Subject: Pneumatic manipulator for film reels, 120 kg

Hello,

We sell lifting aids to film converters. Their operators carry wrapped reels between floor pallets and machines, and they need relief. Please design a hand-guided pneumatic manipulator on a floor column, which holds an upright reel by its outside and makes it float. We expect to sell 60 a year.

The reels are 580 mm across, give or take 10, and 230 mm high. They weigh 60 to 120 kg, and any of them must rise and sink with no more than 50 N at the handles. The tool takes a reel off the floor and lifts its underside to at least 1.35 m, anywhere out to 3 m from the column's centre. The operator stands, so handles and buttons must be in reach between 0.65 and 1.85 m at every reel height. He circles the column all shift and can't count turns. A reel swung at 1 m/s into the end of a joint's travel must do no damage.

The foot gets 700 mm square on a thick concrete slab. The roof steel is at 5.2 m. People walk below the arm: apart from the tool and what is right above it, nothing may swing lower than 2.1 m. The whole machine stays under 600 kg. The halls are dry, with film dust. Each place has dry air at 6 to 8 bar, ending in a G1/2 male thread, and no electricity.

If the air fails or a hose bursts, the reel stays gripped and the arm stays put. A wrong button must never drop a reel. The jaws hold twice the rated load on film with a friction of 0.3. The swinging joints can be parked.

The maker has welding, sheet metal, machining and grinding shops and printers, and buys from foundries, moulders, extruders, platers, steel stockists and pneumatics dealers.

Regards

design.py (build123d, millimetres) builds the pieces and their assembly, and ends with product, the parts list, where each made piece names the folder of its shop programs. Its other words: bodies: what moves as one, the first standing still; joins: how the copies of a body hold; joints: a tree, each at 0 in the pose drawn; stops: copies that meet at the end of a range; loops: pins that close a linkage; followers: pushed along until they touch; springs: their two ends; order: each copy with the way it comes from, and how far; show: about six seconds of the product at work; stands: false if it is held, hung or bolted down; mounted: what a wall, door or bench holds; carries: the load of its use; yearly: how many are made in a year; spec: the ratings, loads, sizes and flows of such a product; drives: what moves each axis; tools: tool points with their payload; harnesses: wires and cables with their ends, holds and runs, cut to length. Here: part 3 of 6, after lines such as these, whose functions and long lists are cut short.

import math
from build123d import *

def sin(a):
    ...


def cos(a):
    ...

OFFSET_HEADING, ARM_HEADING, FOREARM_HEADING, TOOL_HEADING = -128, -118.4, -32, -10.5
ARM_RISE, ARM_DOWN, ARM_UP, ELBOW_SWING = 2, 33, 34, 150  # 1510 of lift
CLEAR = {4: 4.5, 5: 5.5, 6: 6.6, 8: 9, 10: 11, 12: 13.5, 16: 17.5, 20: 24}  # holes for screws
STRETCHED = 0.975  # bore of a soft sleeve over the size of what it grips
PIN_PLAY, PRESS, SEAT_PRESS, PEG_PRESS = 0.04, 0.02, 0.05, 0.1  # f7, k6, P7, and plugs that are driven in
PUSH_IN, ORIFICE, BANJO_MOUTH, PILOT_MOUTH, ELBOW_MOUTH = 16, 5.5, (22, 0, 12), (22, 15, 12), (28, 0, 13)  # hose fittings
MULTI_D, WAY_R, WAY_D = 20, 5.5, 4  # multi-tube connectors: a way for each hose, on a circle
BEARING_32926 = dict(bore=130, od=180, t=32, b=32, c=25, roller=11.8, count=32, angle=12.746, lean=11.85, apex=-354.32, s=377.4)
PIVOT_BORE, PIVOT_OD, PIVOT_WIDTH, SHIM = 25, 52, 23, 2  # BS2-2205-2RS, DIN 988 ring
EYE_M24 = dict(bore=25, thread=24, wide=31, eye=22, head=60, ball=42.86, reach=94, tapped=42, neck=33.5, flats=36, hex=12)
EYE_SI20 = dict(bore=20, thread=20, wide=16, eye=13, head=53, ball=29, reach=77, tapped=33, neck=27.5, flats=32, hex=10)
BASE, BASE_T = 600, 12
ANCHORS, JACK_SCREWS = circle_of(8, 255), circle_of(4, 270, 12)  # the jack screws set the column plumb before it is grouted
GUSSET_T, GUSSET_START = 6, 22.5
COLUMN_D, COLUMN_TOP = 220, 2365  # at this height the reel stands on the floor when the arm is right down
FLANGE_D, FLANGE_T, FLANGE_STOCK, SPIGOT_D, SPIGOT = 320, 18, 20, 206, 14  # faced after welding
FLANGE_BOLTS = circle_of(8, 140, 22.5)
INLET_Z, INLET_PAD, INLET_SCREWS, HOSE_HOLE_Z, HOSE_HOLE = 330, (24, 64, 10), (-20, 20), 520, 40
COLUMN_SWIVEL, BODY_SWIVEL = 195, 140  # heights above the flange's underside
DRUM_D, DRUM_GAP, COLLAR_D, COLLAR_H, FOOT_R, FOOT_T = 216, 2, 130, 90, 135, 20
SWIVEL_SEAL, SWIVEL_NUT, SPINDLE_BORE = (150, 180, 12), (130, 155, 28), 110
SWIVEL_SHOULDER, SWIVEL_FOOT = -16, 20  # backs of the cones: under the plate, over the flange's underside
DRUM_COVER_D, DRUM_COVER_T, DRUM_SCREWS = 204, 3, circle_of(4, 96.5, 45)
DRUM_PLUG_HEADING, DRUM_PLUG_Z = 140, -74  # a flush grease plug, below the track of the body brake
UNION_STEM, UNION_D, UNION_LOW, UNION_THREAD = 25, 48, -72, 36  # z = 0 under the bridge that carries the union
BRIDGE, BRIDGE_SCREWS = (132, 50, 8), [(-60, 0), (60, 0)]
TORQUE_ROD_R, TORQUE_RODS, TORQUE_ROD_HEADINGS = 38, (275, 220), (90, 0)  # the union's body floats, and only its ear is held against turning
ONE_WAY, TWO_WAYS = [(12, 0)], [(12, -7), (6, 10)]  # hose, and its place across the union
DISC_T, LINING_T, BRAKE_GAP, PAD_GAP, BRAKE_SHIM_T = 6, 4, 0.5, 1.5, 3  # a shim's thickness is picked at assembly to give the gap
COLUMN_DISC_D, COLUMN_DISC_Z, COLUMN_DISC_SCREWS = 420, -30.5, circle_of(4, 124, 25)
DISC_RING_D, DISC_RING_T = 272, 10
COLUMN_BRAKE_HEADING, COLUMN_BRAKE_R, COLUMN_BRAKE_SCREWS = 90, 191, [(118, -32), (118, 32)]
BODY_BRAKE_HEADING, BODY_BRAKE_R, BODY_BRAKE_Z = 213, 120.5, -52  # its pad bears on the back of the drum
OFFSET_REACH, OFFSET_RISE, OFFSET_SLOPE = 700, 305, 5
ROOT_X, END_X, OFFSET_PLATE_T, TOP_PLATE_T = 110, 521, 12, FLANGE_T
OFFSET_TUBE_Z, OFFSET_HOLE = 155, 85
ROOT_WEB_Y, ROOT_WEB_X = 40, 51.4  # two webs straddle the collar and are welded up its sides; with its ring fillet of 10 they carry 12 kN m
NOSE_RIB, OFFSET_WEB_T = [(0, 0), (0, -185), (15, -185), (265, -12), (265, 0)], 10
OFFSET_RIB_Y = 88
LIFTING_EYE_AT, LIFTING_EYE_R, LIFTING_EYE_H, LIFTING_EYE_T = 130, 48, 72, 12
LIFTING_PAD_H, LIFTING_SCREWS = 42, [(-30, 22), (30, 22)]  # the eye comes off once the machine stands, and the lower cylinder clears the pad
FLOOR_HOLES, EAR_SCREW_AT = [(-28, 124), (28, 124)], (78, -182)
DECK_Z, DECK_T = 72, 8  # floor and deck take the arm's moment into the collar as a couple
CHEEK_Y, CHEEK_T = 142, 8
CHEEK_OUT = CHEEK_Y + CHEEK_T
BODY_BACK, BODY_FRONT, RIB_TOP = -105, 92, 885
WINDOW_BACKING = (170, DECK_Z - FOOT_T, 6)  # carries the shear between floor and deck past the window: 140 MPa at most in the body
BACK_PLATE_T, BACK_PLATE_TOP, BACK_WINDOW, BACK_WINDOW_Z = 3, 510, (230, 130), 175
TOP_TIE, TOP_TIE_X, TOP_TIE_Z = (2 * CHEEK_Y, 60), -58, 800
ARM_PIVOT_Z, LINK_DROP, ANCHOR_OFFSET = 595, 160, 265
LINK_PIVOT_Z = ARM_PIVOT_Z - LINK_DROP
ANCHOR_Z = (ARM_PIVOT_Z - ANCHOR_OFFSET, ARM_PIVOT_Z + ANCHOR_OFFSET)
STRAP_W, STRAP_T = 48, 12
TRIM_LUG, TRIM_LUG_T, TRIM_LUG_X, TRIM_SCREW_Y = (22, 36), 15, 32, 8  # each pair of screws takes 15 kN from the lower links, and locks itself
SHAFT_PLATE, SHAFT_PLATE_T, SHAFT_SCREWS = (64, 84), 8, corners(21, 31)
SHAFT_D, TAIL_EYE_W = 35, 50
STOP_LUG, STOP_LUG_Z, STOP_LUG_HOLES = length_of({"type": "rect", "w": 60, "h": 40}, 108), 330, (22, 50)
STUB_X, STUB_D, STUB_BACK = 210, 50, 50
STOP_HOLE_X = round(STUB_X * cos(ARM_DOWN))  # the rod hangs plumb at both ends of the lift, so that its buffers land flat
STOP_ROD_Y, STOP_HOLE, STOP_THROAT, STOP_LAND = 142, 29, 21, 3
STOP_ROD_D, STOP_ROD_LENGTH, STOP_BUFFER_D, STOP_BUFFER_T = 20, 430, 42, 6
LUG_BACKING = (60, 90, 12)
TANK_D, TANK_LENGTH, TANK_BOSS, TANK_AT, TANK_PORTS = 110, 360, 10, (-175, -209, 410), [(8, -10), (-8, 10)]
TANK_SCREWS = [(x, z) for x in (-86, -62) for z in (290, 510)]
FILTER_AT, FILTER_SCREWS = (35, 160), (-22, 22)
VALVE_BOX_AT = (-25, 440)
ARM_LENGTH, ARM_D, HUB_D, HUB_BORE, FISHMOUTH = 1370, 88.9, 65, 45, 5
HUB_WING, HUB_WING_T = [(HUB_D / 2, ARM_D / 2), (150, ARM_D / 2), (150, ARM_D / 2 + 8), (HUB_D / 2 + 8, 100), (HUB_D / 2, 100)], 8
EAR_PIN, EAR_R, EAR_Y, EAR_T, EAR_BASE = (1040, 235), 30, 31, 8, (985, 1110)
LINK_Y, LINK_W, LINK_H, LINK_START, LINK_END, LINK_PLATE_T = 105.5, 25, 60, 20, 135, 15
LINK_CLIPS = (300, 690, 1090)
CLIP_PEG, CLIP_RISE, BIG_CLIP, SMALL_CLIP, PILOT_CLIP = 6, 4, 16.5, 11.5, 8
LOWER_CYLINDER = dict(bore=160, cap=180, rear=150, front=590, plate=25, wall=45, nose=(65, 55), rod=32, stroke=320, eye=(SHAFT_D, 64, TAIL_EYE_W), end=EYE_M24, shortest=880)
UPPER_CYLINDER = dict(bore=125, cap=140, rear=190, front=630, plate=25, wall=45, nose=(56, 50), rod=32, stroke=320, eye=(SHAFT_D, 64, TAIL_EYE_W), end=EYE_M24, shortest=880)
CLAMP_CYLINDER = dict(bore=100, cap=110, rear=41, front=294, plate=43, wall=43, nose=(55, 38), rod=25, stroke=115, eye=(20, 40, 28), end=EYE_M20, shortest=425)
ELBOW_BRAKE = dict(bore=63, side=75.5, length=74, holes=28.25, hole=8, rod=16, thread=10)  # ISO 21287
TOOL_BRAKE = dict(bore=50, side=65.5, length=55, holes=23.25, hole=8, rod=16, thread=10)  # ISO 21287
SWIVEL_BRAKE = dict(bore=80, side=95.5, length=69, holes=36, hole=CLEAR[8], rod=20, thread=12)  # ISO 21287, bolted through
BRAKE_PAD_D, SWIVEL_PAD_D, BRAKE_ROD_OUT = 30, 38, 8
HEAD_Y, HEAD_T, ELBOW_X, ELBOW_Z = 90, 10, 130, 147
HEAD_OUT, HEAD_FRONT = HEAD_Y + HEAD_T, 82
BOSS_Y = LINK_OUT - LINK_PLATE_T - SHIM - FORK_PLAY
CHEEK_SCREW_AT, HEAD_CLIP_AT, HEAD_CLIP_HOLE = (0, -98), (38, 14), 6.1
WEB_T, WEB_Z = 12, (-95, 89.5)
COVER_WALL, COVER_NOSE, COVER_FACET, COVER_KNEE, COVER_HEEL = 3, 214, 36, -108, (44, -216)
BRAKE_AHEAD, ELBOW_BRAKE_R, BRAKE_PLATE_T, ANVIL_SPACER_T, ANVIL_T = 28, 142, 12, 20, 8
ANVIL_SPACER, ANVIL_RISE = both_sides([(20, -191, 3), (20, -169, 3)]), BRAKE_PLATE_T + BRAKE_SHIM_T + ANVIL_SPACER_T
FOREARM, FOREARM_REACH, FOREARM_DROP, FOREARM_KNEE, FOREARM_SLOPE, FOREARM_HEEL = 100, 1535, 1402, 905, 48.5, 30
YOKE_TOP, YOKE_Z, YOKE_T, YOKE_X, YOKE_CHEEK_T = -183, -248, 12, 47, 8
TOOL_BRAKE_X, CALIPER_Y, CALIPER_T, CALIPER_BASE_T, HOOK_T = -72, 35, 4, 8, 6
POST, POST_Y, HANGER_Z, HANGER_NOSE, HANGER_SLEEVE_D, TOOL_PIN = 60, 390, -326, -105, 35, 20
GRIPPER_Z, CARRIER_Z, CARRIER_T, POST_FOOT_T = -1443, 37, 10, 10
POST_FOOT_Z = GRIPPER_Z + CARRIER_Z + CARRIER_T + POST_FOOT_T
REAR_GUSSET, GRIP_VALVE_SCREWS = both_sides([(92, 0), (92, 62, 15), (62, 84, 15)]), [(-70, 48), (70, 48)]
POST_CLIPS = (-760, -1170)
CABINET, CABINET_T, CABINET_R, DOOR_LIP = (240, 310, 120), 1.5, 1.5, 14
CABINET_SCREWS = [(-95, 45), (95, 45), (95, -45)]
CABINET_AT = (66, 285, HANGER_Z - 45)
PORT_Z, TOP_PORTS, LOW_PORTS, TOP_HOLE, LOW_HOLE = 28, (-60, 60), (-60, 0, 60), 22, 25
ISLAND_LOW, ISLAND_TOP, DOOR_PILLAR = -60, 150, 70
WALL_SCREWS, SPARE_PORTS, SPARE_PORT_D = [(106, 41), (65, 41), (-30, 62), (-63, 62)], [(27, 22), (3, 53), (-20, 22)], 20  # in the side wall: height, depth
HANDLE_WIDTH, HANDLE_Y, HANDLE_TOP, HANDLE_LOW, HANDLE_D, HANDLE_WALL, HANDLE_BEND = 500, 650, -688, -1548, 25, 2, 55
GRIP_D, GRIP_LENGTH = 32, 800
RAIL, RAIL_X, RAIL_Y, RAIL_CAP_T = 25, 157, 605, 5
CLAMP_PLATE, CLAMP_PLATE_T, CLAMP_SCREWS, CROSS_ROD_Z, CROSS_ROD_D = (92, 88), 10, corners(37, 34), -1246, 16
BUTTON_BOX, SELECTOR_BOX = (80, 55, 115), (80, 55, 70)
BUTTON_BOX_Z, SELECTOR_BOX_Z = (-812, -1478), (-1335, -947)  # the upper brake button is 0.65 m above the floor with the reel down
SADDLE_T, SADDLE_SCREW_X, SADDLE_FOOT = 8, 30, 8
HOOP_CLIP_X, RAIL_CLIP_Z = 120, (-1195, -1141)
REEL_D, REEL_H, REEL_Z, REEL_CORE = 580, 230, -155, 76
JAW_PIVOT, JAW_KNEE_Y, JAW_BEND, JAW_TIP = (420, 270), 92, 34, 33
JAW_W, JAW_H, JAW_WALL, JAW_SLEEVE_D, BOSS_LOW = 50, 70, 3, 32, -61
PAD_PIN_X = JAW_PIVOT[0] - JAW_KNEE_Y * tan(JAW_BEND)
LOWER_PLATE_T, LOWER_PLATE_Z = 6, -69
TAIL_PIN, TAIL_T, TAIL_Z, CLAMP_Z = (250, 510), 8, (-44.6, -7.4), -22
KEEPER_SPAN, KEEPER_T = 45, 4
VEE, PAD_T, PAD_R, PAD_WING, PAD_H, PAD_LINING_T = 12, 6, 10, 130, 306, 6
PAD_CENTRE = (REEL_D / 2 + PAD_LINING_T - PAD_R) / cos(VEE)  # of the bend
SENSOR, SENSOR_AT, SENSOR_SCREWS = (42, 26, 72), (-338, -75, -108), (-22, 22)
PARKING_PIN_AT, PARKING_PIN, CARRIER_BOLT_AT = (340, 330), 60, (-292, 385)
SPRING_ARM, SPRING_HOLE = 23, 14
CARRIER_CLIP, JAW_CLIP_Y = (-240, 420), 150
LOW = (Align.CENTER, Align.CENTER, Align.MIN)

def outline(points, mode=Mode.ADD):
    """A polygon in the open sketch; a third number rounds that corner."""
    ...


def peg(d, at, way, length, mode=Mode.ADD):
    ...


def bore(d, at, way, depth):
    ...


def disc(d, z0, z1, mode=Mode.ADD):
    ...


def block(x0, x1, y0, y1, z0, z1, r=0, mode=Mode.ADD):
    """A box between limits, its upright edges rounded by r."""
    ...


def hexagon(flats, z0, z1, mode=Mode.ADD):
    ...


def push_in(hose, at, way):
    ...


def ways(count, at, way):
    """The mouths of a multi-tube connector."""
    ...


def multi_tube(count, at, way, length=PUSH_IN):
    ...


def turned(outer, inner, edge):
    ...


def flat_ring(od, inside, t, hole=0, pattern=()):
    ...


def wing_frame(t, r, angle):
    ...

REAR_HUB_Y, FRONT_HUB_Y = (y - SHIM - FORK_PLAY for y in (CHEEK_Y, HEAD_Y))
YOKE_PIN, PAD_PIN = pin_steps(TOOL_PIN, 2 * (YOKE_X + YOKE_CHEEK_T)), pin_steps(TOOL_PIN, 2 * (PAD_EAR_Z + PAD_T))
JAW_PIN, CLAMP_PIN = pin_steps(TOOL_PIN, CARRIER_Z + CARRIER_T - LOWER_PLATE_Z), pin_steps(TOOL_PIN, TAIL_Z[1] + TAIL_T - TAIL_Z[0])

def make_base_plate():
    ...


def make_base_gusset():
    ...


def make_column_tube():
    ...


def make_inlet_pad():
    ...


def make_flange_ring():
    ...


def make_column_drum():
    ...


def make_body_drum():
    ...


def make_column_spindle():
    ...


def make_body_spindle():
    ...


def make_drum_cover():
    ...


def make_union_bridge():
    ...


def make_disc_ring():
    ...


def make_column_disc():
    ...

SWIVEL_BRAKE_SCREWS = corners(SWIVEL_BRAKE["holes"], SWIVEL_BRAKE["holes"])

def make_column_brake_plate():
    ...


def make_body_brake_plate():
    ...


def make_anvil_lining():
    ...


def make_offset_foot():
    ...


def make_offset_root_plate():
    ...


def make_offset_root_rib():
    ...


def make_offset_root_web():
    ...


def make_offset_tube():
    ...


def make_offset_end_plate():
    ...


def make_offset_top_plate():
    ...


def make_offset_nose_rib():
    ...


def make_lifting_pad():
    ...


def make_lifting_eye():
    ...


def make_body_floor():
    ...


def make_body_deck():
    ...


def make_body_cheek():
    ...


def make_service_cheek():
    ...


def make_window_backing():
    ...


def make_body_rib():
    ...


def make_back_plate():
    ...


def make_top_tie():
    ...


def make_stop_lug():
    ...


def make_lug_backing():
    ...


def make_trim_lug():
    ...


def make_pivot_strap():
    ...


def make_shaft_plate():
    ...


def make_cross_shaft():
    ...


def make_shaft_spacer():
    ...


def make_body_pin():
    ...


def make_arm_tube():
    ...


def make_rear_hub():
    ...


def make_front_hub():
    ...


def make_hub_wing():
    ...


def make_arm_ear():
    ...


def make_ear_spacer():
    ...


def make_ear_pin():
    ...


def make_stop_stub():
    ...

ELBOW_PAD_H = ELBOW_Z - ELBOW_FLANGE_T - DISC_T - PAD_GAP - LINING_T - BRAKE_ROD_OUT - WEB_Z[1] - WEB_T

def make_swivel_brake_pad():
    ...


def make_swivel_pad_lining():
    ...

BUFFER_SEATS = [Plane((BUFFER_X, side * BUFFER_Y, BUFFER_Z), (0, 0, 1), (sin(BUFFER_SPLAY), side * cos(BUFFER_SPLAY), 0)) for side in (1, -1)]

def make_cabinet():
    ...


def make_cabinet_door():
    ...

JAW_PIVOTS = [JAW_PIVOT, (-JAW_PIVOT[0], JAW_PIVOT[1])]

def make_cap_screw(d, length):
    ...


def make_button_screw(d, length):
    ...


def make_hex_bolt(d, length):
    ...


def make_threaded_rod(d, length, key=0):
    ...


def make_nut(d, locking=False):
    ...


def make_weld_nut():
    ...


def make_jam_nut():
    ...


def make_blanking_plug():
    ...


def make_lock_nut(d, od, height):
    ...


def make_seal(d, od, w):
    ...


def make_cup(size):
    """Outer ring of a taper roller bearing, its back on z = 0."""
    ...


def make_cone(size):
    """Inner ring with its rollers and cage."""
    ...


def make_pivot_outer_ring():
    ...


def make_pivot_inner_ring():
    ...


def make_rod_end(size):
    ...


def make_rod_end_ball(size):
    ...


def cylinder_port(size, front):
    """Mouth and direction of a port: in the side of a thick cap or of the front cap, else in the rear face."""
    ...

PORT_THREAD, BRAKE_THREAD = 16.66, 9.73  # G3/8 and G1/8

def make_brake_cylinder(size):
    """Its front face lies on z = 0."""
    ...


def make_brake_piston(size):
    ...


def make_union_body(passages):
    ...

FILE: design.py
def make_union_stem(passages):
    with BuildPart() as piece:
        disc(UNION_THREAD, UNION_LOW + 15, BRIDGE[2])
        disc(UNION_THREAD + 6, -24, -16)  # its bearing
        hexagon(41, -10, 0)
        for hose, y in passages:
            push_in(hose, (0, y, BRIDGE[2]), (0, 0, 1))
            bore(0.75 * hose, (0, y, BRIDGE[2]), (0, 0, -1), -UNION_LOW)
    return piece.part


TOOL_UNION_TOP, TOOL_UNION_SEAT, TOOL_UNION_LOW = 38, -8, -28  # its upper mouths, the spindle's end, its lower mouths
TOOL_UNION_D, TOOL_UNION_FLATS, TOOL_UNION_THREAD, TOOL_UNION_DEPTH, UNION_FLOAT = 40, 32, 27, 16, 1


def make_tool_union_body():
    top = TOOL_UNION_TOP - 8
    with BuildPart() as piece:
        disc(TOOL_UNION_D, -1, top)
        block(-TOOL_UNION_FLATS / 2, TOOL_UNION_FLATS / 2, -TOOL_UNION_D, TOOL_UNION_D, -1, top, mode=Mode.INTERSECT)
        chamfer(piece.edges().group_by(Axis.Z)[-1], 2)
        disc(UNION_STEM + 0.1, -1, top - 4, Mode.SUBTRACT)
        disc(UNION_STEM + 3.1, 2.9, 8.1, Mode.SUBTRACT)
        multi_tube(3, (0, 0, top - 4), (0, 0, 1), 12)
    return piece.part


def make_tool_union_stem():
    top = TOOL_UNION_TOP - 12
    with BuildPart() as piece:
        disc(UNION_STEM, TOOL_UNION_SEAT, top)
        disc(UNION_STEM + 3, 3, 8)  # its bearing
        hexagon(41, TOOL_UNION_SEAT, -2)
        disc(TOOL_UNION_THREAD, TOOL_UNION_SEAT - 12, TOOL_UNION_SEAT)
        multi_tube(3, (0, 0, top), (0, 0, -1), top - TOOL_UNION_LOW)
    return piece.part


def make_inlet_valve():
    """Stands on the column with z outward; G1/2 inlet below, hose above."""
    with BuildPart() as piece:
        block(-22, 22, -32, 32, 0, 44, 5)
        disc(26, 44, 54)
        block(-18, 18, -5, 5, 54, 66, 3)
        push_in(12, (12, 32, 30), (0, 1, 0))
        bore(9, (12, -32, 30), (0, 1, 0), 64)
        peg(27, (12, -32, 30), (0, -1, 0), 16)
        bore(20.96, (12, -34, 30), (0, -1, 0), 14)
        for y in INLET_SCREWS:
            bore(CLEAR[6], (0, y, 0), (0, 0, 1), 44)
    return piece.part


def make_filter_regulator():
    """z is up; its bracket lies on y = 0."""
    with BuildPart() as piece:
        block(-32, 32, -3, 0, 10, 65)
        block(-31, 31, -66, -3, -28, 28, 8)
        peg(46, (0, -36, -28), (0, 0, -1), 85)
        peg(14, (0, -36, -113), (0, 0, -1), 14)
        peg(40, (0, -66, 0), (0, -1, 0), 14)  # gauge
        bore(24, (0, -36, 28), (0, 0, -1), 12)
        for side in (-1, 1):
            push_in(12, (31 * side, -36, 0), (side, 0, 0))
        bore(9, (-31, -36, 0), (1, 0, 0), 62)
        for x in FILTER_SCREWS:
            bore(CLEAR[6], (x, 0, 55), (0, -1, 0), 3)
    return piece.part


def make_filter_knob():
    with BuildPart() as piece:
        peg(24, (0, -36, 28), (0, 0, -1), 10)
        peg(32, (0, -36, 28), (0, 0, 1), 95)
        fillet(piece.edges().group_by(Axis.Z)[-1], 5)
    return piece.part


def make_air_tank():
    half = TANK_LENGTH / 2
    with BuildPart() as piece:
        with BuildSketch(Plane.XZ):
            outline([(0, -half), (TANK_D / 2, -half, 30), (TANK_D / 2, half, 30), (0, half)])
            outline([(0, 2.5 - half), (TANK_D / 2 - 2.5, 2.5 - half, 27.5), (TANK_D / 2 - 2.5, half - 2.5, 27.5), (0, half - 2.5)], Mode.SUBTRACT)
        revolve(axis=Axis.Z)
        face = -CHEEK_OUT - TANK_AT[1]
        for z in {z - TANK_AT[2] for _, z in TANK_SCREWS}:
            block(-15, 125, face - 5, face, z - 15, z + 15)
        for x, z in TANK_SCREWS:
            bore(CLEAR[6], (x - TANK_AT[0], face, z - TANK_AT[2]), (0, -1, 0), 5)
        for x, y in TANK_PORTS:
            push_in(12, (x, y, -half), (0, 0, -1))
            bore(9, (x, y, -half), (0, 0, 1), 3)
        disc(26, half, half + TANK_BOSS)
        disc(PORT_THREAD, half - 3, half + TANK_BOSS, Mode.SUBTRACT)
    return piece.part


def make_safety_valve():
    with BuildPart() as piece:
        disc(PORT_THREAD, -9, 0)
        hexagon(20, 0, 9)
        disc(18, 9, 36)
        disc(12, 36, 44)
        disc(7, -9, 8, Mode.SUBTRACT)
        bore(6, (-10, 0, 16), (1, 0, 0), 20)
    return piece.part


ISLAND_H = CABINET[2] - DOOR_PILLAR
REGULATORS, BOOSTER_AT, RESERVOIR_AT = [(x, 118) for x in (-52, 0, 52)], (0, 100), (0, 66)
BOX_VALVES = [(x, y) for x in (-40, 40) for y in (-25, 20)]
TOOL_VALVES, THROTTLES = BOX_VALVES + [(0, -36), (0, 26)], [(-52, 66), (52, 66)]
BOOSTER_BASE = dict(low=(2, 3, 1), seats=[(6, 1, (0, 0)), (27, 2, BOOSTER_AT)] + [(16, 1, at) for at in BOX_VALVES])  # hoses at each lower port; thread, pitch and place of each seat
TOOL_BASE = dict(low=(5, 4, 3), seats=[(6, 1, (0, 0))] + [(20, 1.5, at) for at in REGULATORS] + [(16, 1, at) for at in [*TOOL_VALVES, *THROTTLES, RESERVOIR_AT]])


def make_manifold(size):
    """Sub-base of a valve island, in the cabinet's coordinates."""
    with BuildPart() as piece:
        block(-108, 108, ISLAND_LOW, 60, CABINET_T, CABINET_T + 8, 8)
        block(-80, 80, ISLAND_LOW, ISLAND_TOP, CABINET_T, ISLAND_H, 3)
        for x, y in CABINET_SCREWS:
            bore(CLEAR[8], (x, y, 0), (0, 0, 1), 12)
        for x, count in zip(LOW_PORTS, size["low"]):
            multi_tube(count, (x, ISLAND_LOW, PORT_Z), (0, -1, 0))
        for x in TOP_PORTS:
            bore(20, (x, ISLAND_TOP, PORT_Z), (0, -1, 0), 14)
        for d, _, at in size["seats"]:
            bore(d, (*at, ISLAND_H), (0, 0, -1), 14)
    return piece.part


def make_regulator():
    with BuildPart() as piece:
        disc(20, -12, 0)
        hexagon(36, 0, 14)
        disc(34, 14, 44)
        disc(26, 44, 62)
        chamfer(piece.edges().group_by(Axis.Z)[-1], 2)
    return piece.part


def make_logic_valve():
    with BuildPart() as piece:
        disc(16, -12, 0)
        hexagon(24, 0, 10)
        disc(22, 10, 34)
        disc(8, 34, 38)
    return piece.part


def make_throttle():
    with BuildPart() as piece:
        disc(16, -12, 0)
        hexagon(22, 0, 10)
        disc(6, 10, 22)
        disc(14, 22, 30)
    return piece.part


def make_pilot_reservoir():
    with BuildPart() as piece:
        disc(16, -12, 0)
        disc(46, 0, 56)
        hexagon(24, 56, 64)
    return piece.part


def make_flow_amplifier():
    with BuildPart() as piece:
        disc(27, -12, 0)
        hexagon(46, 0, 36)
        disc(84, 36, 48)
        disc(50, 48, 60)
    return piece.part


def make_cabinet_elbow(count):
    """Plugs into the manifold through the cabinet's top; z = 0 on the outside, mouth toward +x."""
    with BuildPart() as piece:
        disc(20, ISLAND_TOP - CABINET[1] / 2 - 12, 0)
        disc(26, 0, 26)
        fillet(piece.edges().group_by(Axis.Z)[-1], 8)
        peg(22, ELBOW_MOUTH, (-1, 0, 0), ELBOW_MOUTH[0])
        for mouth in ways(count, ELBOW_MOUTH, (1, 0, 0)):
            bore(WAY_D, mouth, (-1, 0, 0), PUSH_IN)
    return piece.part


def make_grommet(hole, sheet, sleeve=0):
    with BuildPart() as piece:
        disc(hole, -sheet, sleeve)
        disc(hole + 4, -sheet - 2, -sheet)
        disc(hole + 5, 0, 3)
        disc(hole - 6, -sheet - 2, sleeve + 3, Mode.SUBTRACT)
    return piece.part


def make_door_pillar():
    with BuildPart() as piece:
        hexagon(10, 0, DOOR_PILLAR)
        disc(6, -10, 0)
        disc(6, DOOR_PILLAR - 14, DOOR_PILLAR, Mode.SUBTRACT)
    return piece.part


def make_door_knob():
    with BuildPart() as piece:
        disc(6, -12, 0)
        disc(28, 0, 9)
        chamfer(piece.edges().group_by(Axis.Z)[-1], 2)
    return piece.part


def make_clip(d, wall):
    """Stands on z = 0 with its split, barbed peg through the wall; the conduit runs along x."""
    with BuildPart() as piece:
        block(-9, 9, -d / 2 - 3, d / 2 + 3, 0, CLIP_RISE + 1.5 * d + 3, 2)
        disc(CLIP_PEG - 0.1, -wall - 1, 0)
        with Locations((0, 0, -wall - 4.1)):
            Cone(CLIP_PEG / 2 - 0.6, CLIP_PEG / 2 + 0.4, 4, align=LOW)
        block(-1.2, 1.2, -4, 4, -wall - 5, CLIP_RISE, mode=Mode.SUBTRACT)
        bore(d, (-9, 0, CLIP_RISE + d), (1, 0, 0), 18)
    return piece.part


def make_grip():
    return turned([(GRIP_D, 0, GRIP_LENGTH)], [(STRETCHED * HANDLE_D, 0, GRIP_LENGTH)], 1)


def make_tube_insert(square):
    inside = HANDLE_D - 2 * HANDLE_WALL + PEG_PRESS  # its ribs are left out
    with BuildPart() as piece:
        block(-inside / 2, inside / 2, -inside / 2, inside / 2, 0, 20, 2) if square else disc(inside, 0, 20)
        disc(8, 0, 20, Mode.SUBTRACT)
    return piece.part


BOX_BASE, BOX_PORT_Y = 24, 44


def saddle_levels(size):
    return (8 - size[2] / 2, size[2] / 2 - 8)


def make_box_base(size):
    """Its back lies on y = 0."""
    w, _, h = size
    with BuildPart() as piece:
        block(-w / 2, w / 2, 0, BOX_BASE, -h / 2, h / 2)
        fillet(piece.edges().filter_by(Axis.Y), 6)
        for z in saddle_levels(size):
            for x in (-SADDLE_SCREW_X, SADDLE_SCREW_X):
                bore(4, (x, 0, z), (0, 1, 0), 9)
    return piece.part


def make_box_lid(size, buttons):
    w, depth, h = size
    with BuildPart() as piece:
        block(-w / 2, w / 2, BOX_BASE, depth, -h / 2, h / 2)
        fillet(piece.edges().filter_by(Axis.Y), 6)
        block(3 - w / 2, w / 2 - 3, BOX_BASE, depth - 3, 3 - h / 2, h / 2 - 3, mode=Mode.SUBTRACT)
        for z in buttons:
            bore(22, (0, depth, z), (0, -1, 0), 3)  # IEC 60947 hole
        for side in (-1, 1):
            peg(18, (0, BOX_PORT_Y, side * h / 2), (0, 0, side), 8)
    return piece.part


def make_push_button():
    with BuildPart() as piece:
        disc(22, BOX_BASE - BUTTON_BOX[1], 0)
        disc(30, 0, 9)
        disc(23, 9, 13)
    return piece.part


GRIP_VALVE_PORTS = [(-47, 1), (-22, 2), (5, 2), (45, 2)]  # place and hoses: open, jaw sensor, close, plunger valve
GRIP_VALVE_INLET, GRIP_PORT_Y = (-47, 70, 18), 37


def make_grip_valve():
    """Lies against the rear gusset, z toward the handles."""
    with BuildPart() as piece:
        block(-84, 84, 34, 62, 0, 14, 4)
        block(-58, 58, 26, 70, 0, 34, 3)
        for x, y in GRIP_VALVE_SCREWS:
            bore(10, (x, y, 0), (0, 0, 1), 14)
        multi_tube(5, GRIP_VALVE_INLET, (0, 1, 0))
        for x, count in GRIP_VALVE_PORTS:
            multi_tube(count, (x, GRIP_PORT_Y, 34), (0, 0, 1))
    return piece.part


JAW_SENSOR_Z, TWIN_PITCH = 232, 11  # over the piston when the jaws have shut on nothing


def make_jaw_sensor():
    """Lies on the barrel with z outward; its two mouths point along x."""
    with BuildPart() as piece:
        block(-12, 12, -13, 13, 0, 18, 2)
        for side in (-1, 1):
            push_in(4, (12, side * TWIN_PITCH / 2, 11), (1, 0, 0))
    return piece.part


def make_sensor_body():
    w, d, h = SENSOR
    with BuildPart() as piece:
        block(-w / 2, w / 2, -d / 2, d / 2, -h / 2, h / 2)
        fillet(piece.edges().filter_by(Axis.Y), 6)
        bore(8.1, (-11, 0, -h / 2), (0, 0, 1), 6)
        bore(12.1, (-11, 0, 6 - h / 2), (0, 0, 1), 50)
        for z in SENSOR_SCREWS:
            bore(CLEAR[4], (0, -d / 2, z), (0, 1, 0), d)
        for side in (-1, 1):
            push_in(4, (-11, side * TWIN_PITCH / 2, h / 2), (0, 0, 1))
    return piece.part


PLUNGER_STROKE = 42


def make_sensor_plunger():
    with BuildPart() as piece:
        disc(12, 6, 14)
        disc(8, -PLUNGER_STROKE, 6)
        block(-8, 44, -8, 8, -PLUNGER_STROKE - 3, -PLUNGER_STROKE, 6)
    return piece.part


def make_reel():
    return turned([(REEL_D, 0, REEL_H)], [(REEL_CORE, 0, REEL_H)], 3)


def make_reel_cover():
    with BuildPart() as piece:
        disc(REEL_D - 6, 0, 3)
    return piece.part


# ================================================================ frames
TO_X, TO_NX, TO_Y, TO_NY, FLIP = Rot(0, 90, 0), Rot(0, -90, 0), Rot(-90, 0, 0), Rot(90, 0, 0), Rot(180, 0, 0)  # where a piece's z points
SIDE, ACROSS, HALF_TURN = TO_NY, Location(Plane.YZ), Rot(0, 0, 180)  # a plate upright along x, or across x

COLUMN_HEAD = Pos(0, 0, COLUMN_TOP + COLUMN_SWIVEL)
INLET = Pos(0, COLUMN_D / 2 + INLET_PAD[2], INLET_Z) * HALF_TURN * SIDE
OFFSET = COLUMN_HEAD * Rot(0, 0, OFFSET_HEADING)
OFFSET_AXIS = OFFSET * Pos(ROOT_X + OFFSET_PLATE_T, 0, OFFSET_TUBE_Z) * Rot(0, -OFFSET_SLOPE, 0)
LIFTING_PAD = OFFSET_AXIS * Pos(LIFTING_EYE_AT, LIFTING_EYE_T / 2, COLUMN_D / 2) * SIDE
BODY_SEAT = OFFSET * Pos(OFFSET_REACH, 0, OFFSET_RISE + BODY_SWIVEL)
BODY = BODY_SEAT * Rot(0, 0, ARM_HEADING - OFFSET_HEADING)
SWIVEL_TOPS = [COLUMN_HEAD, BODY_SEAT]
SWIVEL_FEET = [COLUMN_HEAD * Pos(0, 0, -COLUMN_SWIVEL), BODY_SEAT * Pos(0, 0, -BODY_SWIVEL)]
DRUM_COVERS = [foot * Pos(0, 0, -SPIGOT) * Rot(0, 0, turn) for foot, turn in zip(SWIVEL_FEET, TORQUE_ROD_HEADINGS)]
UNIONS = [top * Pos(0, 0, COLLAR_H) * Rot(0, 0, turn) for top, turn in zip(SWIVEL_TOPS, TORQUE_ROD_HEADINGS)]
BRIDGES = [frame * Pos(0, 0, COLLAR_H) for frame in (OFFSET, BODY)]
COLUMN_BRAKE, BODY_BRAKE = COLUMN_HEAD * Rot(0, 0, COLUMN_BRAKE_HEADING), BODY * Rot(0, 0, BODY_BRAKE_HEADING)
SWIVEL_CYLINDERS = [COLUMN_BRAKE * Pos(COLUMN_BRAKE_R, 0, 0) * FLIP * Rot(0, 0, 90), BODY_BRAKE * Pos(BODY_BRAKE_R + BRAKE_PLATE_T, 0, BODY_BRAKE_Z) * TO_NX * HALF_TURN]
ARM, LINKS = (BODY * Pos(0, 0, z) * Rot(0, -ARM_RISE, 0) for z in (ARM_PIVOT_Z, LINK_PIVOT_Z))
HEAD = ARM * Pos(ARM_LENGTH, 0, 0) * Rot(0, ARM_RISE, 0)
ELBOW = HEAD * Pos(ELBOW_X, 0, ELBOW_Z)
BRAKE = HEAD * Pos(ELBOW_X + BRAKE_AHEAD, 0, WEB_Z[1] + WEB_T)
ELBOW_CYLINDER = BRAKE * Pos(0, -ELBOW_BRAKE_R, 0)
CALIPERS = [SWIVEL_CYLINDERS[0] * Pos(0, ELBOW_BRAKE_R, 0), BRAKE]
FORE = ELBOW * Rot(0, 0, FOREARM_HEADING - ARM_HEADING)
WRIST = FORE * Pos(FOREARM_REACH, 0, -FOREARM_DROP)
TOOL = WRIST * Rot(0, 0, TOOL_HEADING - FOREARM_HEADING)

YOKE = TOOL * Pos(0, 0, YOKE_Z)
TOOL_CYLINDER = YOKE * Pos(TOOL_BRAKE_X, 0, CALIPER_BASE_T + TOOL_BRAKE["length"]) * Rot(0, 0, -90)
BRAKE_PORTS = [frame * Pos(-size["side"] / 2, 0, 7 - size["length"]) * TO_NX for frame, size in ((ELBOW_CYLINDER, ELBOW_BRAKE), (TOOL_CYLINDER, TOOL_BRAKE), *[(c, SWIVEL_BRAKE) for c in SWIVEL_CYLINDERS])]
HANGER = TOOL * Pos(0, 0, HANGER_Z) * Rot(0, 0, 90)
GRIPPER = TOOL * Pos(0, 0, GRIPPER_Z)
JAWS = [GRIPPER, GRIPPER * Rot(0, 180, 0)]
JAW_FACE = Location(Plane((PAD_CENTRE + (PAD_R + PAD_T) * cos(VEE), -(PAD_R + PAD_T) * sin(VEE), 0), (sin(VEE), cos(VEE), 0), (-cos(VEE), sin(VEE), 0)))
SENSOR_FRAME, PARKING = GRIPPER * Pos(*SENSOR_AT), GRIPPER * Pos(*PARKING_PIN_AT, CARRIER_Z + CARRIER_T)
JAW_TIPS = [jaw * Pos(PAD_PIN_X, 0, 0) * Rot(0, 0, 180 - JAW_BEND) for jaw in JAWS]
SPRING_SEATS = [tip * Pos(JAW_WALL - JAW_W / 2, SPRING_ARM, 0) * TO_X for tip in JAW_TIPS]
GRIP_VALVE = TOOL * Pos(0, POST_Y + POST / 2 + GUSSET_T, POST_FOOT_Z) * HALF_TURN * SIDE
FILTER, TANK = BODY * Pos(FILTER_AT[0], -CHEEK_OUT, FILTER_AT[1]), BODY * Pos(*TANK_AT)
VALVE_BOX, TOOL_BOX = BODY * Pos(BODY_BACK, *VALVE_BOX_AT) * HALF_TURN * ACROSS, TOOL * Pos(*CABINET_AT) * ACROSS
CABINETS = [VALVE_BOX, TOOL_BOX]
CABINET_ELBOWS = [box * Pos(x, CABINET[1] / 2, PORT_Z) * TO_Y * Rot(0, 0, turn) for box, turns in ((VALVE_BOX, (150, 140)), (TOOL_BOX, (150, 90))) for x, turn in zip(TOP_PORTS, turns)]
BUTTON_BOXES = [TOOL * Pos(side * RAIL_X, RAIL_Y + RAIL / 2, z) for z in BUTTON_BOX_Z for side in (1, -1)]
SELECTORS = [TOOL * Pos(-RAIL_X, RAIL_Y + RAIL / 2, z) for z in SELECTOR_BOX_Z]
SADDLES = [box * Pos(0, 0, z) for box, size in [(b, BUTTON_BOX) for b in BUTTON_BOXES] + [(s, SELECTOR_BOX) for s in SELECTORS] for z in saddle_levels(size)]
BUTTONS = (-24, 24)


def each(frames, places):
    return [frame * place for frame in (frames if isinstance(frames, list) else [frames]) for place in (places if isinstance(places, list) else [places])]


def spots(points, z, turn=Location()):
    return [Pos(x, y, z) * turn for x, y in points]


def outward(y, x=0, z=0):
    """One place on each side, with z pointing away from the middle."""
    return [Pos(x, y, z) * TO_Y, Pos(x, -y, z) * TO_NY]


def cheeks(y, t, x=0, z=0):
    """A pair of upright plates whose inner faces lie at +y and -y."""
    return [Pos(x, y + t, z) * SIDE, Pos(x, -y, z) * SIDE]


def back_to_back(low, high):
    return [Pos(0, 0, high), Pos(0, 0, low) * FLIP]


def point(frame, *p):
    return [round(v, 4) for v in (frame * Pos(*(p or (0, 0, 0)))).position]


def way(frame, *d):
    return [round(v, 7) for v in ((frame * Pos(*(d or (0, 0, 1)))).position - frame.position).normalized()]


def aimed(start, end):
    """At start, with z toward end and y along the arm's pivots; and the distance."""
    span = end.position - start.position
    return Location(Plane(start.position, Vector(way(BODY, 0, 1, 0)).cross(span), span)), span.length


EAR_PINS = [ARM * Pos(EAR_PIN[0], 0, side * EAR_PIN[1]) for side in (-1, 1)]
CYLINDER_ANCHORS = [BODY * Pos(0, 0, z) for z in ANCHOR_Z]
(LOWER_BARREL, LOWER_SPAN), (UPPER_BARREL, UPPER_SPAN) = map(aimed, CYLINDER_ANCHORS, EAR_PINS)
CLAMP_BARREL, CLAMP_SPAN = GRIPPER * Pos(-TAIL_PIN[0], TAIL_PIN[1], CLAMP_Z) * ACROSS * HALF_TURN, 2 * TAIL_PIN[0]
LOWER_EYE, UPPER_EYE, CLAMP_EYE = LOWER_BARREL * Pos(0, 0, LOWER_SPAN), UPPER_BARREL * Pos(0, 0, UPPER_SPAN), CLAMP_BARREL * Pos(0, 0, CLAMP_SPAN)
STOP_GUIDE = BODY * Pos(STOP_HOLE_X, STOP_ROD_Y, STOP_LUG_Z)
STOP_EYE = aimed(ARM * Pos(STUB_X, STOP_ROD_Y, 0), STOP_GUIDE)[0] * Rot(0, 180, 0)


def port(barrel, size, front, mouth):
    at, out = cylinder_port(size, front)
    return barrel * Location(Plane(at, mouth, out))


LIFT_PORTS = [port(LOWER_BARREL, LOWER_CYLINDER, False, (1, 0, 0)), port(UPPER_BARREL, UPPER_CYLINDER, True, (0, 0, -1))]
LIFT_VENTS = [port(LOWER_BARREL, LOWER_CYLINDER, True, (0, 0, 1)), port(UPPER_BARREL, UPPER_CYLINDER, False, (1, 0, 0))]
CLAMP_PORTS = [port(CLAMP_BARREL, CLAMP_CYLINDER, False, (0, 0, 1)), port(CLAMP_BARREL, CLAMP_CYLINDER, True, (0, -1, 0))]
JAW_SENSOR = CLAMP_BARREL * Location(Plane((4 - CLAMP_CYLINDER["cap"] / 2, 0, JAW_SENSOR_Z), (0, -1, 0), (-1, 0, 0)))
SWIVEL_BEARINGS = [place for top, foot in zip(SWIVEL_TOPS, SWIVEL_FEET) for place in (top * Pos(0, 0, SWIVEL_SHOULDER - BEARING_32926["t"]), foot * Pos(0, 0, SWIVEL_FOOT + BEARING_32926["t"]) * FLIP)]
PIVOT_BEARINGS = each([ARM, LINKS], outward(REAR_HUB_Y)) + each(HEAD, outward(FRONT_HUB_Y) + outward(BOSS_Y, 0, -LINK_DROP))
PAD_PINS = [GRIPPER * Pos(side * PAD_PIN_X, 0, 0) for side in (1, -1)]
CLAMP_PINS = [GRIPPER * Pos(side * TAIL_PIN[0], TAIL_PIN[1], CLAMP_Z) for side in (1, -1)]
PIN_ENDS = (each([ARM, LINKS], outward(CHEEK_OUT + STRAP_T)) + each(HEAD, outward(HEAD_OUT)) + each(EAR_PINS, outward(EAR_Y + EAR_T))
            + each(HANGER, outward(YOKE_X + YOKE_CHEEK_T)) + each(PAD_PINS, back_to_back(*PAD_PIN["outer"][0][1:])) + each(CLAMP_PINS, back_to_back(*CLAMP_PIN["outer"][0][1:])))
PIN_WASHER = (34, 11, 3)
KEEPERS = [GRIPPER * Pos(*at, LOWER_PLATE_Z - KEEPER_T) * Rot(0, 0, turn) for at, turn in zip(JAW_PIVOTS, (0, 180))]
HANDLE_CLAMPS = [TOOL * Pos(0, POST_Y, z) for z in (HANDLE_TOP, CROSS_ROD_Z)]
BUFFERS = [HEAD * Location(seat) for seat in BUFFER_SEATS]
COVER_SCREWS = [HEAD * Pos(COVER_NOSE, 0, z + WEB_T / 2) * TO_X for z in WEB_Z]
BIG_CLIPS = [LINKS * Pos(x, LINK_Y, LINK_H / 2) for x in LINK_CLIPS] + [TOOL * Pos(POST / 2, POST_Y, z) * TO_X for z in POST_CLIPS]
SMALL_CLIPS = [LINKS * Pos(x, -LINK_Y, LINK_H / 2) for x in LINK_CLIPS]
HANDLE_CLIPS = ([TOOL * Pos(side * HOOP_CLIP_X, HANDLE_Y, HANDLE_TOP + HANDLE_D / 2) for side in (1, -1)]
                + [TOOL * Pos(side * RAIL_X, RAIL_Y + RAIL / 2, z) * TO_Y * Rot(0, 0, 90) for side, z in zip((1, -1), RAIL_CLIP_Z)])
PILOT_CLIPS = [GRIPPER * Pos(*CARRIER_CLIP, CARRIER_Z + CARRIER_T) * Rot(0, 0, -130), GRIPPER * Pos(JAW_W / 2 - JAW_PIVOT[0], JAW_CLIP_Y, 0) * TO_X * Rot(0, 0, -90)]
HEAD_CLIP = HEAD * Pos(*HEAD_CLIP_AT, WEB_Z[0]) * Rot(0, 0, -10) * FLIP
LININGS = each(each(JAWS, JAW_FACE), each([HALF_TURN, wing_frame(PAD_T, PAD_R, 2 * VEE)], Pos(0, 0, PAD_T)))
CARRIER_BOLT = GRIPPER * Pos(*CARRIER_BOLT_AT, CARRIER_Z + CARRIER_T)


def copies(piece, frames, places=Location()):
    return [place * piece for place in each(frames, places)]


if __name__ == "__main__":
    assembly = Compound(children=[
        Location() * make_base_plate(),  # Base plate
        Pos(0, 0, BASE_T) * make_column_tube(),  # Column tube
        *copies(make_base_gusset(), [Rot(0, 0, GUSSET_START + 45 * k) for k in range(8)], Pos(COLUMN_D / 2, GUSSET_T / 2, BASE_T) * SIDE),  # Base gusset
        Pos(0, 0, COLUMN_TOP - FLANGE_T) * make_flange_ring(),  # Column flange
        *copies(make_threaded_rod(20, 60), spots(ANCHORS, 60)),  # Anchor stud
        *copies(flat_ring(37, 21, 3), spots(ANCHORS, BASE_T)),  # Anchor washer
        *copies(make_nut(20), spots(ANCHORS, BASE_T + 3)),  # Anchor nut
        *copies(make_threaded_rod(16, 25, 8), spots(JACK_SCREWS, 25)),  # Jack screw
        Pos(0, COLUMN_D / 2, HOSE_HOLE_Z) * TO_Y * make_grommet(HOSE_HOLE, 7.5),  # Column grommet
        INLET * Pos(0, 0, -INLET_PAD[2]) * make_inlet_pad(),  # Inlet pad
        INLET * make_inlet_valve(),  # Inlet valve
        *copies(make_cap_screw(6, 50), INLET, [Pos(0, y, 44) for y in INLET_SCREWS]),  # Inlet screw

        COLUMN_HEAD * make_column_drum(),  # Column drum
        SWIVEL_FEET[0] * Pos(0, 0, FLANGE_T) * FLIP * make_flange_ring(),  # Column flange
        BODY_SEAT * make_body_drum(),  # Body drum
        SWIVEL_FEET[1] * Pos(0, 0, FLANGE_T) * FLIP * make_flange_ring(),  # Body flange
        *copies(make_cup(BEARING_32926), SWIVEL_BEARINGS),  # Swivel bearing cup
        *copies(make_cone(BEARING_32926), SWIVEL_BEARINGS),  # Swivel bearing cone
        *copies(make_seal(*SWIVEL_SEAL), SWIVEL_TOPS, Pos(0, 0, -DRUM_GAP) * FLIP),  # Swivel seal
        *copies(make_lock_nut(*SWIVEL_NUT), SWIVEL_FEET, Pos(0, 0, SWIVEL_FOOT) * FLIP),  # Swivel lock nut
        *copies(make_threaded_rod(6, 8, 3), SWIVEL_TOPS, Rot(0, 0, DRUM_PLUG_HEADING) * Pos(DRUM_D / 2 - 0.5, 0, DRUM_PLUG_Z) * TO_X),  # Grease plug
        *copies(make_drum_cover(), DRUM_COVERS, FLIP),  # Drum cover
        *copies(make_cap_screw(6, 12), DRUM_COVERS, spots(DRUM_SCREWS, -DRUM_COVER_T, FLIP)),  # Drum cover screw
        *copies(make_grommet(HOSE_HOLE, DRUM_COVER_T), DRUM_COVERS),  # Drum grommet
        DRUM_COVERS[0] * Pos(TORQUE_ROD_R, 0, TORQUE_RODS[0] - 15) * make_threaded_rod(8, TORQUE_RODS[0]),  # Column torque rod
        DRUM_COVERS[1] * Pos(TORQUE_ROD_R, 0, TORQUE_RODS[1] - 15) * make_threaded_rod(8, TORQUE_RODS[1]),  # Body torque rod
        *copies(make_nut(8, True), each(DRUM_COVERS, Pos(TORQUE_ROD_R, 0, 0)), back_to_back(-DRUM_COVER_T, 0)),  # Torque rod nut
        *copies(make_union_bridge(), BRIDGES),  # Union bridge
        *copies(make_cap_screw(5, 16), BRIDGES, spots(BRIDGE_SCREWS, BRIDGE[2])),  # Bridge screw
        UNIONS[0] * make_union_body(ONE_WAY),  # Rotary union body
        BRIDGES[0] * make_union_stem(ONE_WAY),  # Rotary union stem
        UNIONS[1] * make_union_body(TWO_WAYS),  # Twin union body
        BRIDGES[1] * make_union_stem(TWO_WAYS),  # Twin union stem
        *copies(make_hex_bolt(16, 60), SWIVEL_FEET, spots(FLANGE_BOLTS, FLANGE_T)),  # Flange bolt
        *copies(make_nut(16, True), each(SWIVEL_FEET[0], spots(FLANGE_BOLTS, -FLANGE_T)) + each(SWIVEL_FEET[1], spots(FLANGE_BOLTS, -TOP_PLATE_T)), FLIP),  # Flange nut
        COLUMN_HEAD * Pos(0, 0, COLUMN_DISC_Z - DISC_RING_T) * make_disc_ring(),  # Disc ring
        COLUMN_HEAD * Pos(0, 0, COLUMN_DISC_Z) * make_column_disc(),  # Column disc
        *copies(make_cap_screw(6, 16), COLUMN_HEAD, spots(COLUMN_DISC_SCREWS, COLUMN_DISC_Z - DISC_RING_T, FLIP)),  # Column disc screw
        COLUMN_BRAKE * Pos(0, 0, -BRAKE_PLATE_T) * make_column_brake_plate(),  # Column brake plate
        *copies(make_cap_screw(10, 35), COLUMN_BRAKE, spots(COLUMN_BRAKE_SCREWS, FOOT_T)),  # Column brake screw
        BODY_BRAKE * Pos(BODY_BRAKE_R, 0, 0) * ACROSS * make_body_brake_plate(),  # Body brake plate
        *copies(make_brake_cylinder(SWIVEL_BRAKE), SWIVEL_CYLINDERS),  # Swivel brake cylinder
        *copies(make_brake_piston(SWIVEL_BRAKE), SWIVEL_CYLINDERS),  # Swivel brake piston
        *copies(make_cap_screw(8, 80), SWIVEL_CYLINDERS, spots(SWIVEL_BRAKE_SCREWS, -SWIVEL_BRAKE["length"], FLIP)),  # Swivel brake screw
        *copies(make_swivel_brake_pad(), SWIVEL_CYLINDERS, Pos(0, 0, BRAKE_ROD_OUT)),  # Swivel brake pad
        *copies(make_swivel_pad_lining(), SWIVEL_CYLINDERS, Pos(0, 0, BRAKE_ROD_OUT + ELBOW_PAD_H)),  # Swivel pad lining
        SWIVEL_CYLINDERS[0] * Pos(0, 0, ANVIL_RISE - LINING_T) * make_anvil_lining(),  # Anvil lining

        OFFSET * make_column_spindle(),  # Column spindle
        OFFSET * make_offset_foot(),  # Offset foot
        OFFSET * Pos(ROOT_X, 0, 0) * ACROSS * make_offset_root_plate(),  # Offset root plate
        *copies(make_offset_root_rib(), OFFSET, cheeks(OFFSET_RIB_Y, GUSSET_T)),  # Offset root rib
        *copies(make_offset_root_web(), OFFSET, cheeks(ROOT_WEB_Y, OFFSET_WEB_T)),  # Offset root web
        OFFSET_AXIS * TO_X * make_offset_tube(),  # Offset tube
        OFFSET * Pos(END_X, 0, 0) * ACROSS * make_offset_end_plate(),  # Offset end plate
        SWIVEL_FEET[1] * Pos(0, 0, -TOP_PLATE_T) * make_offset_top_plate(),  # Offset top plate
        *copies(make_offset_nose_rib(), OFFSET, cheeks(OFFSET_RIB_Y, OFFSET_WEB_T, END_X + OFFSET_PLATE_T, OFFSET_RISE - TOP_PLATE_T)),  # Offset nose rib
        LIFTING_PAD * make_lifting_pad(),  # Lifting pad
        LIFTING_PAD * Pos(0, 0, -LIFTING_EYE_T) * make_lifting_eye(),  # Lifting eye
        *copies(make_cap_screw(10, 25), LIFTING_PAD, spots(LIFTING_SCREWS, -LIFTING_EYE_T, FLIP)),  # Eye screw

        BODY * make_body_spindle(),  # Body spindle
        BODY * make_body_floor(),  # Body floor
        BODY * Pos(0, 0, DECK_Z) * make_body_deck(),  # Body deck
        BODY * Pos(*EAR_SCREW_AT) * FLIP * flat_ring(*PIN_WASHER),  # Floor washer
        BODY * Pos(*EAR_SCREW_AT, -PIN_WASHER[2]) * FLIP * make_cap_screw(10, 20),  # Floor screw
        BODY * Pos(0, CHEEK_OUT, 0) * SIDE * make_body_cheek(),  # Body cheek
        BODY * Pos(0, -CHEEK_Y, 0) * SIDE * make_service_cheek(),  # Service cheek
        *copies(make_window_backing(), BODY, cheeks(CHEEK_Y - WINDOW_BACKING[2], WINDOW_BACKING[2], BODY_FRONT - GUSSET_T - WINDOW_BACKING[0] / 2, (FOOT_T + DECK_Z) / 2)),  # Window backing
        *copies(make_body_rib(), BODY, [Pos(BODY_FRONT - GUSSET_T, 0, 0) * ACROSS, Pos(BODY_FRONT, 0, 0) * HALF_TURN * ACROSS]),  # Body rib
        BODY * Pos(BODY_BACK, 0, 0) * ACROSS * make_back_plate(),  # Back plate
        BODY * Pos(TOP_TIE_X, 0, TOP_TIE_Z) * ACROSS * make_top_tie(),  # Top tie
        *copies(make_stop_lug(), BODY, [Pos(BODY_FRONT, side * STOP_ROD_Y, STOP_LUG_Z) * TO_X for side in (1, -1)]),  # Stop lug
        BODY * Pos(BODY_FRONT - GUSSET_T - LUG_BACKING[0] / 2, CHEEK_Y, STOP_LUG_Z) * SIDE * make_lug_backing(),  # Lug backing
        *copies(make_trim_lug(), [BODY, BODY * HALF_TURN], [Pos(x, CHEEK_OUT, LINK_PIVOT_Z) * ACROSS for x in (TRIM_LUG_X, -TRIM_LUG_X - TRIM_LUG_T)]),  # Trim lug
        *copies(make_threaded_rod(12, 30, 6), [BODY, BODY * HALF_TURN], [Pos(STRAP_W / 2 + 30, side * (CHEEK_OUT + TRIM_SCREW_Y), LINK_PIVOT_Z) * TO_X for side in (1, -1)]),  # Trim screw
        *copies(make_pivot_strap(), BODY, cheeks(CHEEK_OUT, STRAP_T, 0, ARM_PIVOT_Z - LINK_DROP / 2)),  # Pivot strap
        *copies(make_cap_screw(8, 20), BODY, outward(CHEEK_OUT + STRAP_T, 0, ARM_PIVOT_Z - LINK_DROP / 2)),  # Strap screw
        *copies(make_body_pin(), [ARM, LINKS], TO_Y),  # Body pin
        *copies(make_cross_shaft(), CYLINDER_ANCHORS, TO_Y),  # Cross shaft
        *copies(make_shaft_spacer(), CYLINDER_ANCHORS, outward(TAIL_EYE_W / 2 + 0.5)),  # Shaft spacer
        *copies(make_shaft_plate(), CYLINDER_ANCHORS, outward(CHEEK_OUT)),  # Shaft plate
        *copies(make_cap_screw(8, 16), each(CYLINDER_ANCHORS, outward(CHEEK_OUT)), spots(SHAFT_SCREWS, SHAFT_PLATE_T)),  # Shaft plate screw
        *copies(make_pivot_outer_ring(), PIVOT_BEARINGS),  # Pivot bearing outer ring
        *copies(make_pivot_inner_ring(), PIVOT_BEARINGS),  # Pivot bearing inner ring
        *copies(flat_ring(35, 25.1, SHIM), PIVOT_BEARINGS),  # Pivot shim
        *copies(flat_ring(*PIN_WASHER), PIN_ENDS),  # Pin washer
        *copies(make_button_screw(10, 20), PIN_ENDS, Pos(0, 0, PIN_WASHER[2])),  # Pin screw

        FILTER * make_filter_regulator(),  # Filter regulator
        FILTER * make_filter_knob(),  # Filter knob
        *copies(make_button_screw(6, 12), FILTER, [Pos(x, -3, 55) * TO_NY for x in FILTER_SCREWS]),  # Filter screw
        TANK * make_air_tank(),  # Air tank
        TANK * Pos(0, 0, TANK_LENGTH / 2 + TANK_BOSS) * make_safety_valve(),  # Safety valve
        *copies(make_button_screw(6, 12), BODY, [Pos(x, -CHEEK_OUT - 5, z) * TO_NY for x, z in TANK_SCREWS]),  # Tank screw
        VALVE_BOX * make_cabinet(),  # Valve box
        VALVE_BOX * Pos(0, 0, CABINET[2] + CABINET_T) * FLIP * make_cabinet_door(),  # Valve box door
        *copies(make_weld_nut(), VALVE_BOX, spots(CABINET_SCREWS, -BACK_PLATE_T, FLIP)),  # Valve box nut
        TOOL_BOX * make_cabinet(),  # Cabinet
        TOOL_BOX * Pos(0, 0, CABINET[2] + CABINET_T) * FLIP * make_cabinet_door(),  # Cabinet door
        VALVE_BOX * make_manifold(BOOSTER_BASE),  # Booster manifold

        TOOL_BOX * make_manifold(TOOL_BASE),  # Manifold
        VALVE_BOX * Pos(*BOOSTER_AT, ISLAND_H) * make_flow_amplifier(),  # Flow amplifier
        *copies(make_regulator(), TOOL_BOX, spots(REGULATORS, ISLAND_H)),  # Regulator
        *copies(make_logic_valve(), each(VALVE_BOX, spots(BOX_VALVES, ISLAND_H)) + each(TOOL_BOX, spots(TOOL_VALVES, ISLAND_H))),  # Logic valve
        *copies(make_throttle(), TOOL_BOX, spots(THROTTLES, ISLAND_H)),  # Throttle
        TOOL_BOX * Pos(*RESERVOIR_AT, ISLAND_H) * make_pilot_reservoir(),  # Pilot reservoir
        *copies(make_button_screw(5, 10), CABINETS, [Pos(-CABINET[0] / 2, y, z) * TO_NX for y, z in WALL_SCREWS]),  # Wall screw
        *copies(make_nut(5, True), CABINETS, [Pos(CABINET_T - CABINET[0] / 2, y, z) * TO_X for y, z in WALL_SCREWS]),  # Wall nut
        *copies(make_blanking_plug(), CABINETS, [Pos(-CABINET[0] / 2, y, z) * TO_NX for y, z in SPARE_PORTS]),  # Blanking plug
        *copies(make_cap_screw(8, 20), CABINETS, spots(CABINET_SCREWS, CABINET_T + 8)),  # Cabinet screw
        *copies(make_cabinet_elbow(3), CABINET_ELBOWS[::2]),  # Trunk elbow
        CABINET_ELBOWS[1] * make_cabinet_elbow(2),  # Lift elbow
        CABINET_ELBOWS[3] * make_cabinet_elbow(1),  # Cabinet elbow
        *copies(make_grommet(LOW_HOLE, CABINET_T, 24), CABINETS, [Pos(x, -CABINET[1] / 2, PORT_Z) * TO_NY for x in LOW_PORTS]),  # Cabinet grommet
        *copies(make_door_pillar(), CABINETS, Pos(0, 0, ISLAND_H)),  # Door pillar
        *copies(make_door_knob(), CABINETS, Pos(0, 0, CABINET[2] + CABINET_T)),  # Door knob

        ARM * Pos(FISHMOUTH, 0, 0) * TO_X * make_arm_tube(),  # Arm tube
        *copies(make_rear_hub(), [ARM, LINKS], TO_Y),  # Rear hub
        HEAD * TO_Y * make_front_hub(),  # Front hub
        *copies(make_hub_wing(), [ARM, ARM * FLIP], Pos(0, 0, -HUB_WING_T / 2)),  # Hub wing
        *copies(make_arm_ear(), [ARM * FLIP, ARM], cheeks(EAR_Y, EAR_T, EAR_PIN[0])),  # Arm ear
        *copies(make_ear_spacer(), EAR_PINS, outward(EYE_M24["wide"] / 2 + 0.1)),  # Ear spacer
        *copies(make_ear_pin(), EAR_PINS, TO_Y),  # Ear pin
        ARM * Pos(STUB_X, -STUB_BACK, 0) * TO_Y * make_stop_stub(),  # Stop stub
        STOP_EYE * Pos(0, EYE_SI20["wide"] / 2, 0) * TO_Y * flat_ring(*PIN_WASHER),  # Stop rod washer
        STOP_EYE * make_rod_end(EYE_SI20),  # Stop rod end
        STOP_EYE * make_rod_end_ball(EYE_SI20),  # Stop rod end ball
        STOP_EYE * Pos(0, EYE_SI20["wide"] / 2 + PIN_WASHER[2], 0) * TO_Y * make_button_screw(10, 20),  # Stop rod screw
        STOP_EYE * Pos(0, 0, EYE_SI20["tapped"] - EYE_SI20["reach"] - 2) * make_threaded_rod(STOP_ROD_D, STOP_ROD_LENGTH),  # Stop rod
        STOP_EYE * Pos(0, 0, -EYE_SI20["reach"]) * FLIP * make_jam_nut(),  # Rod end nut
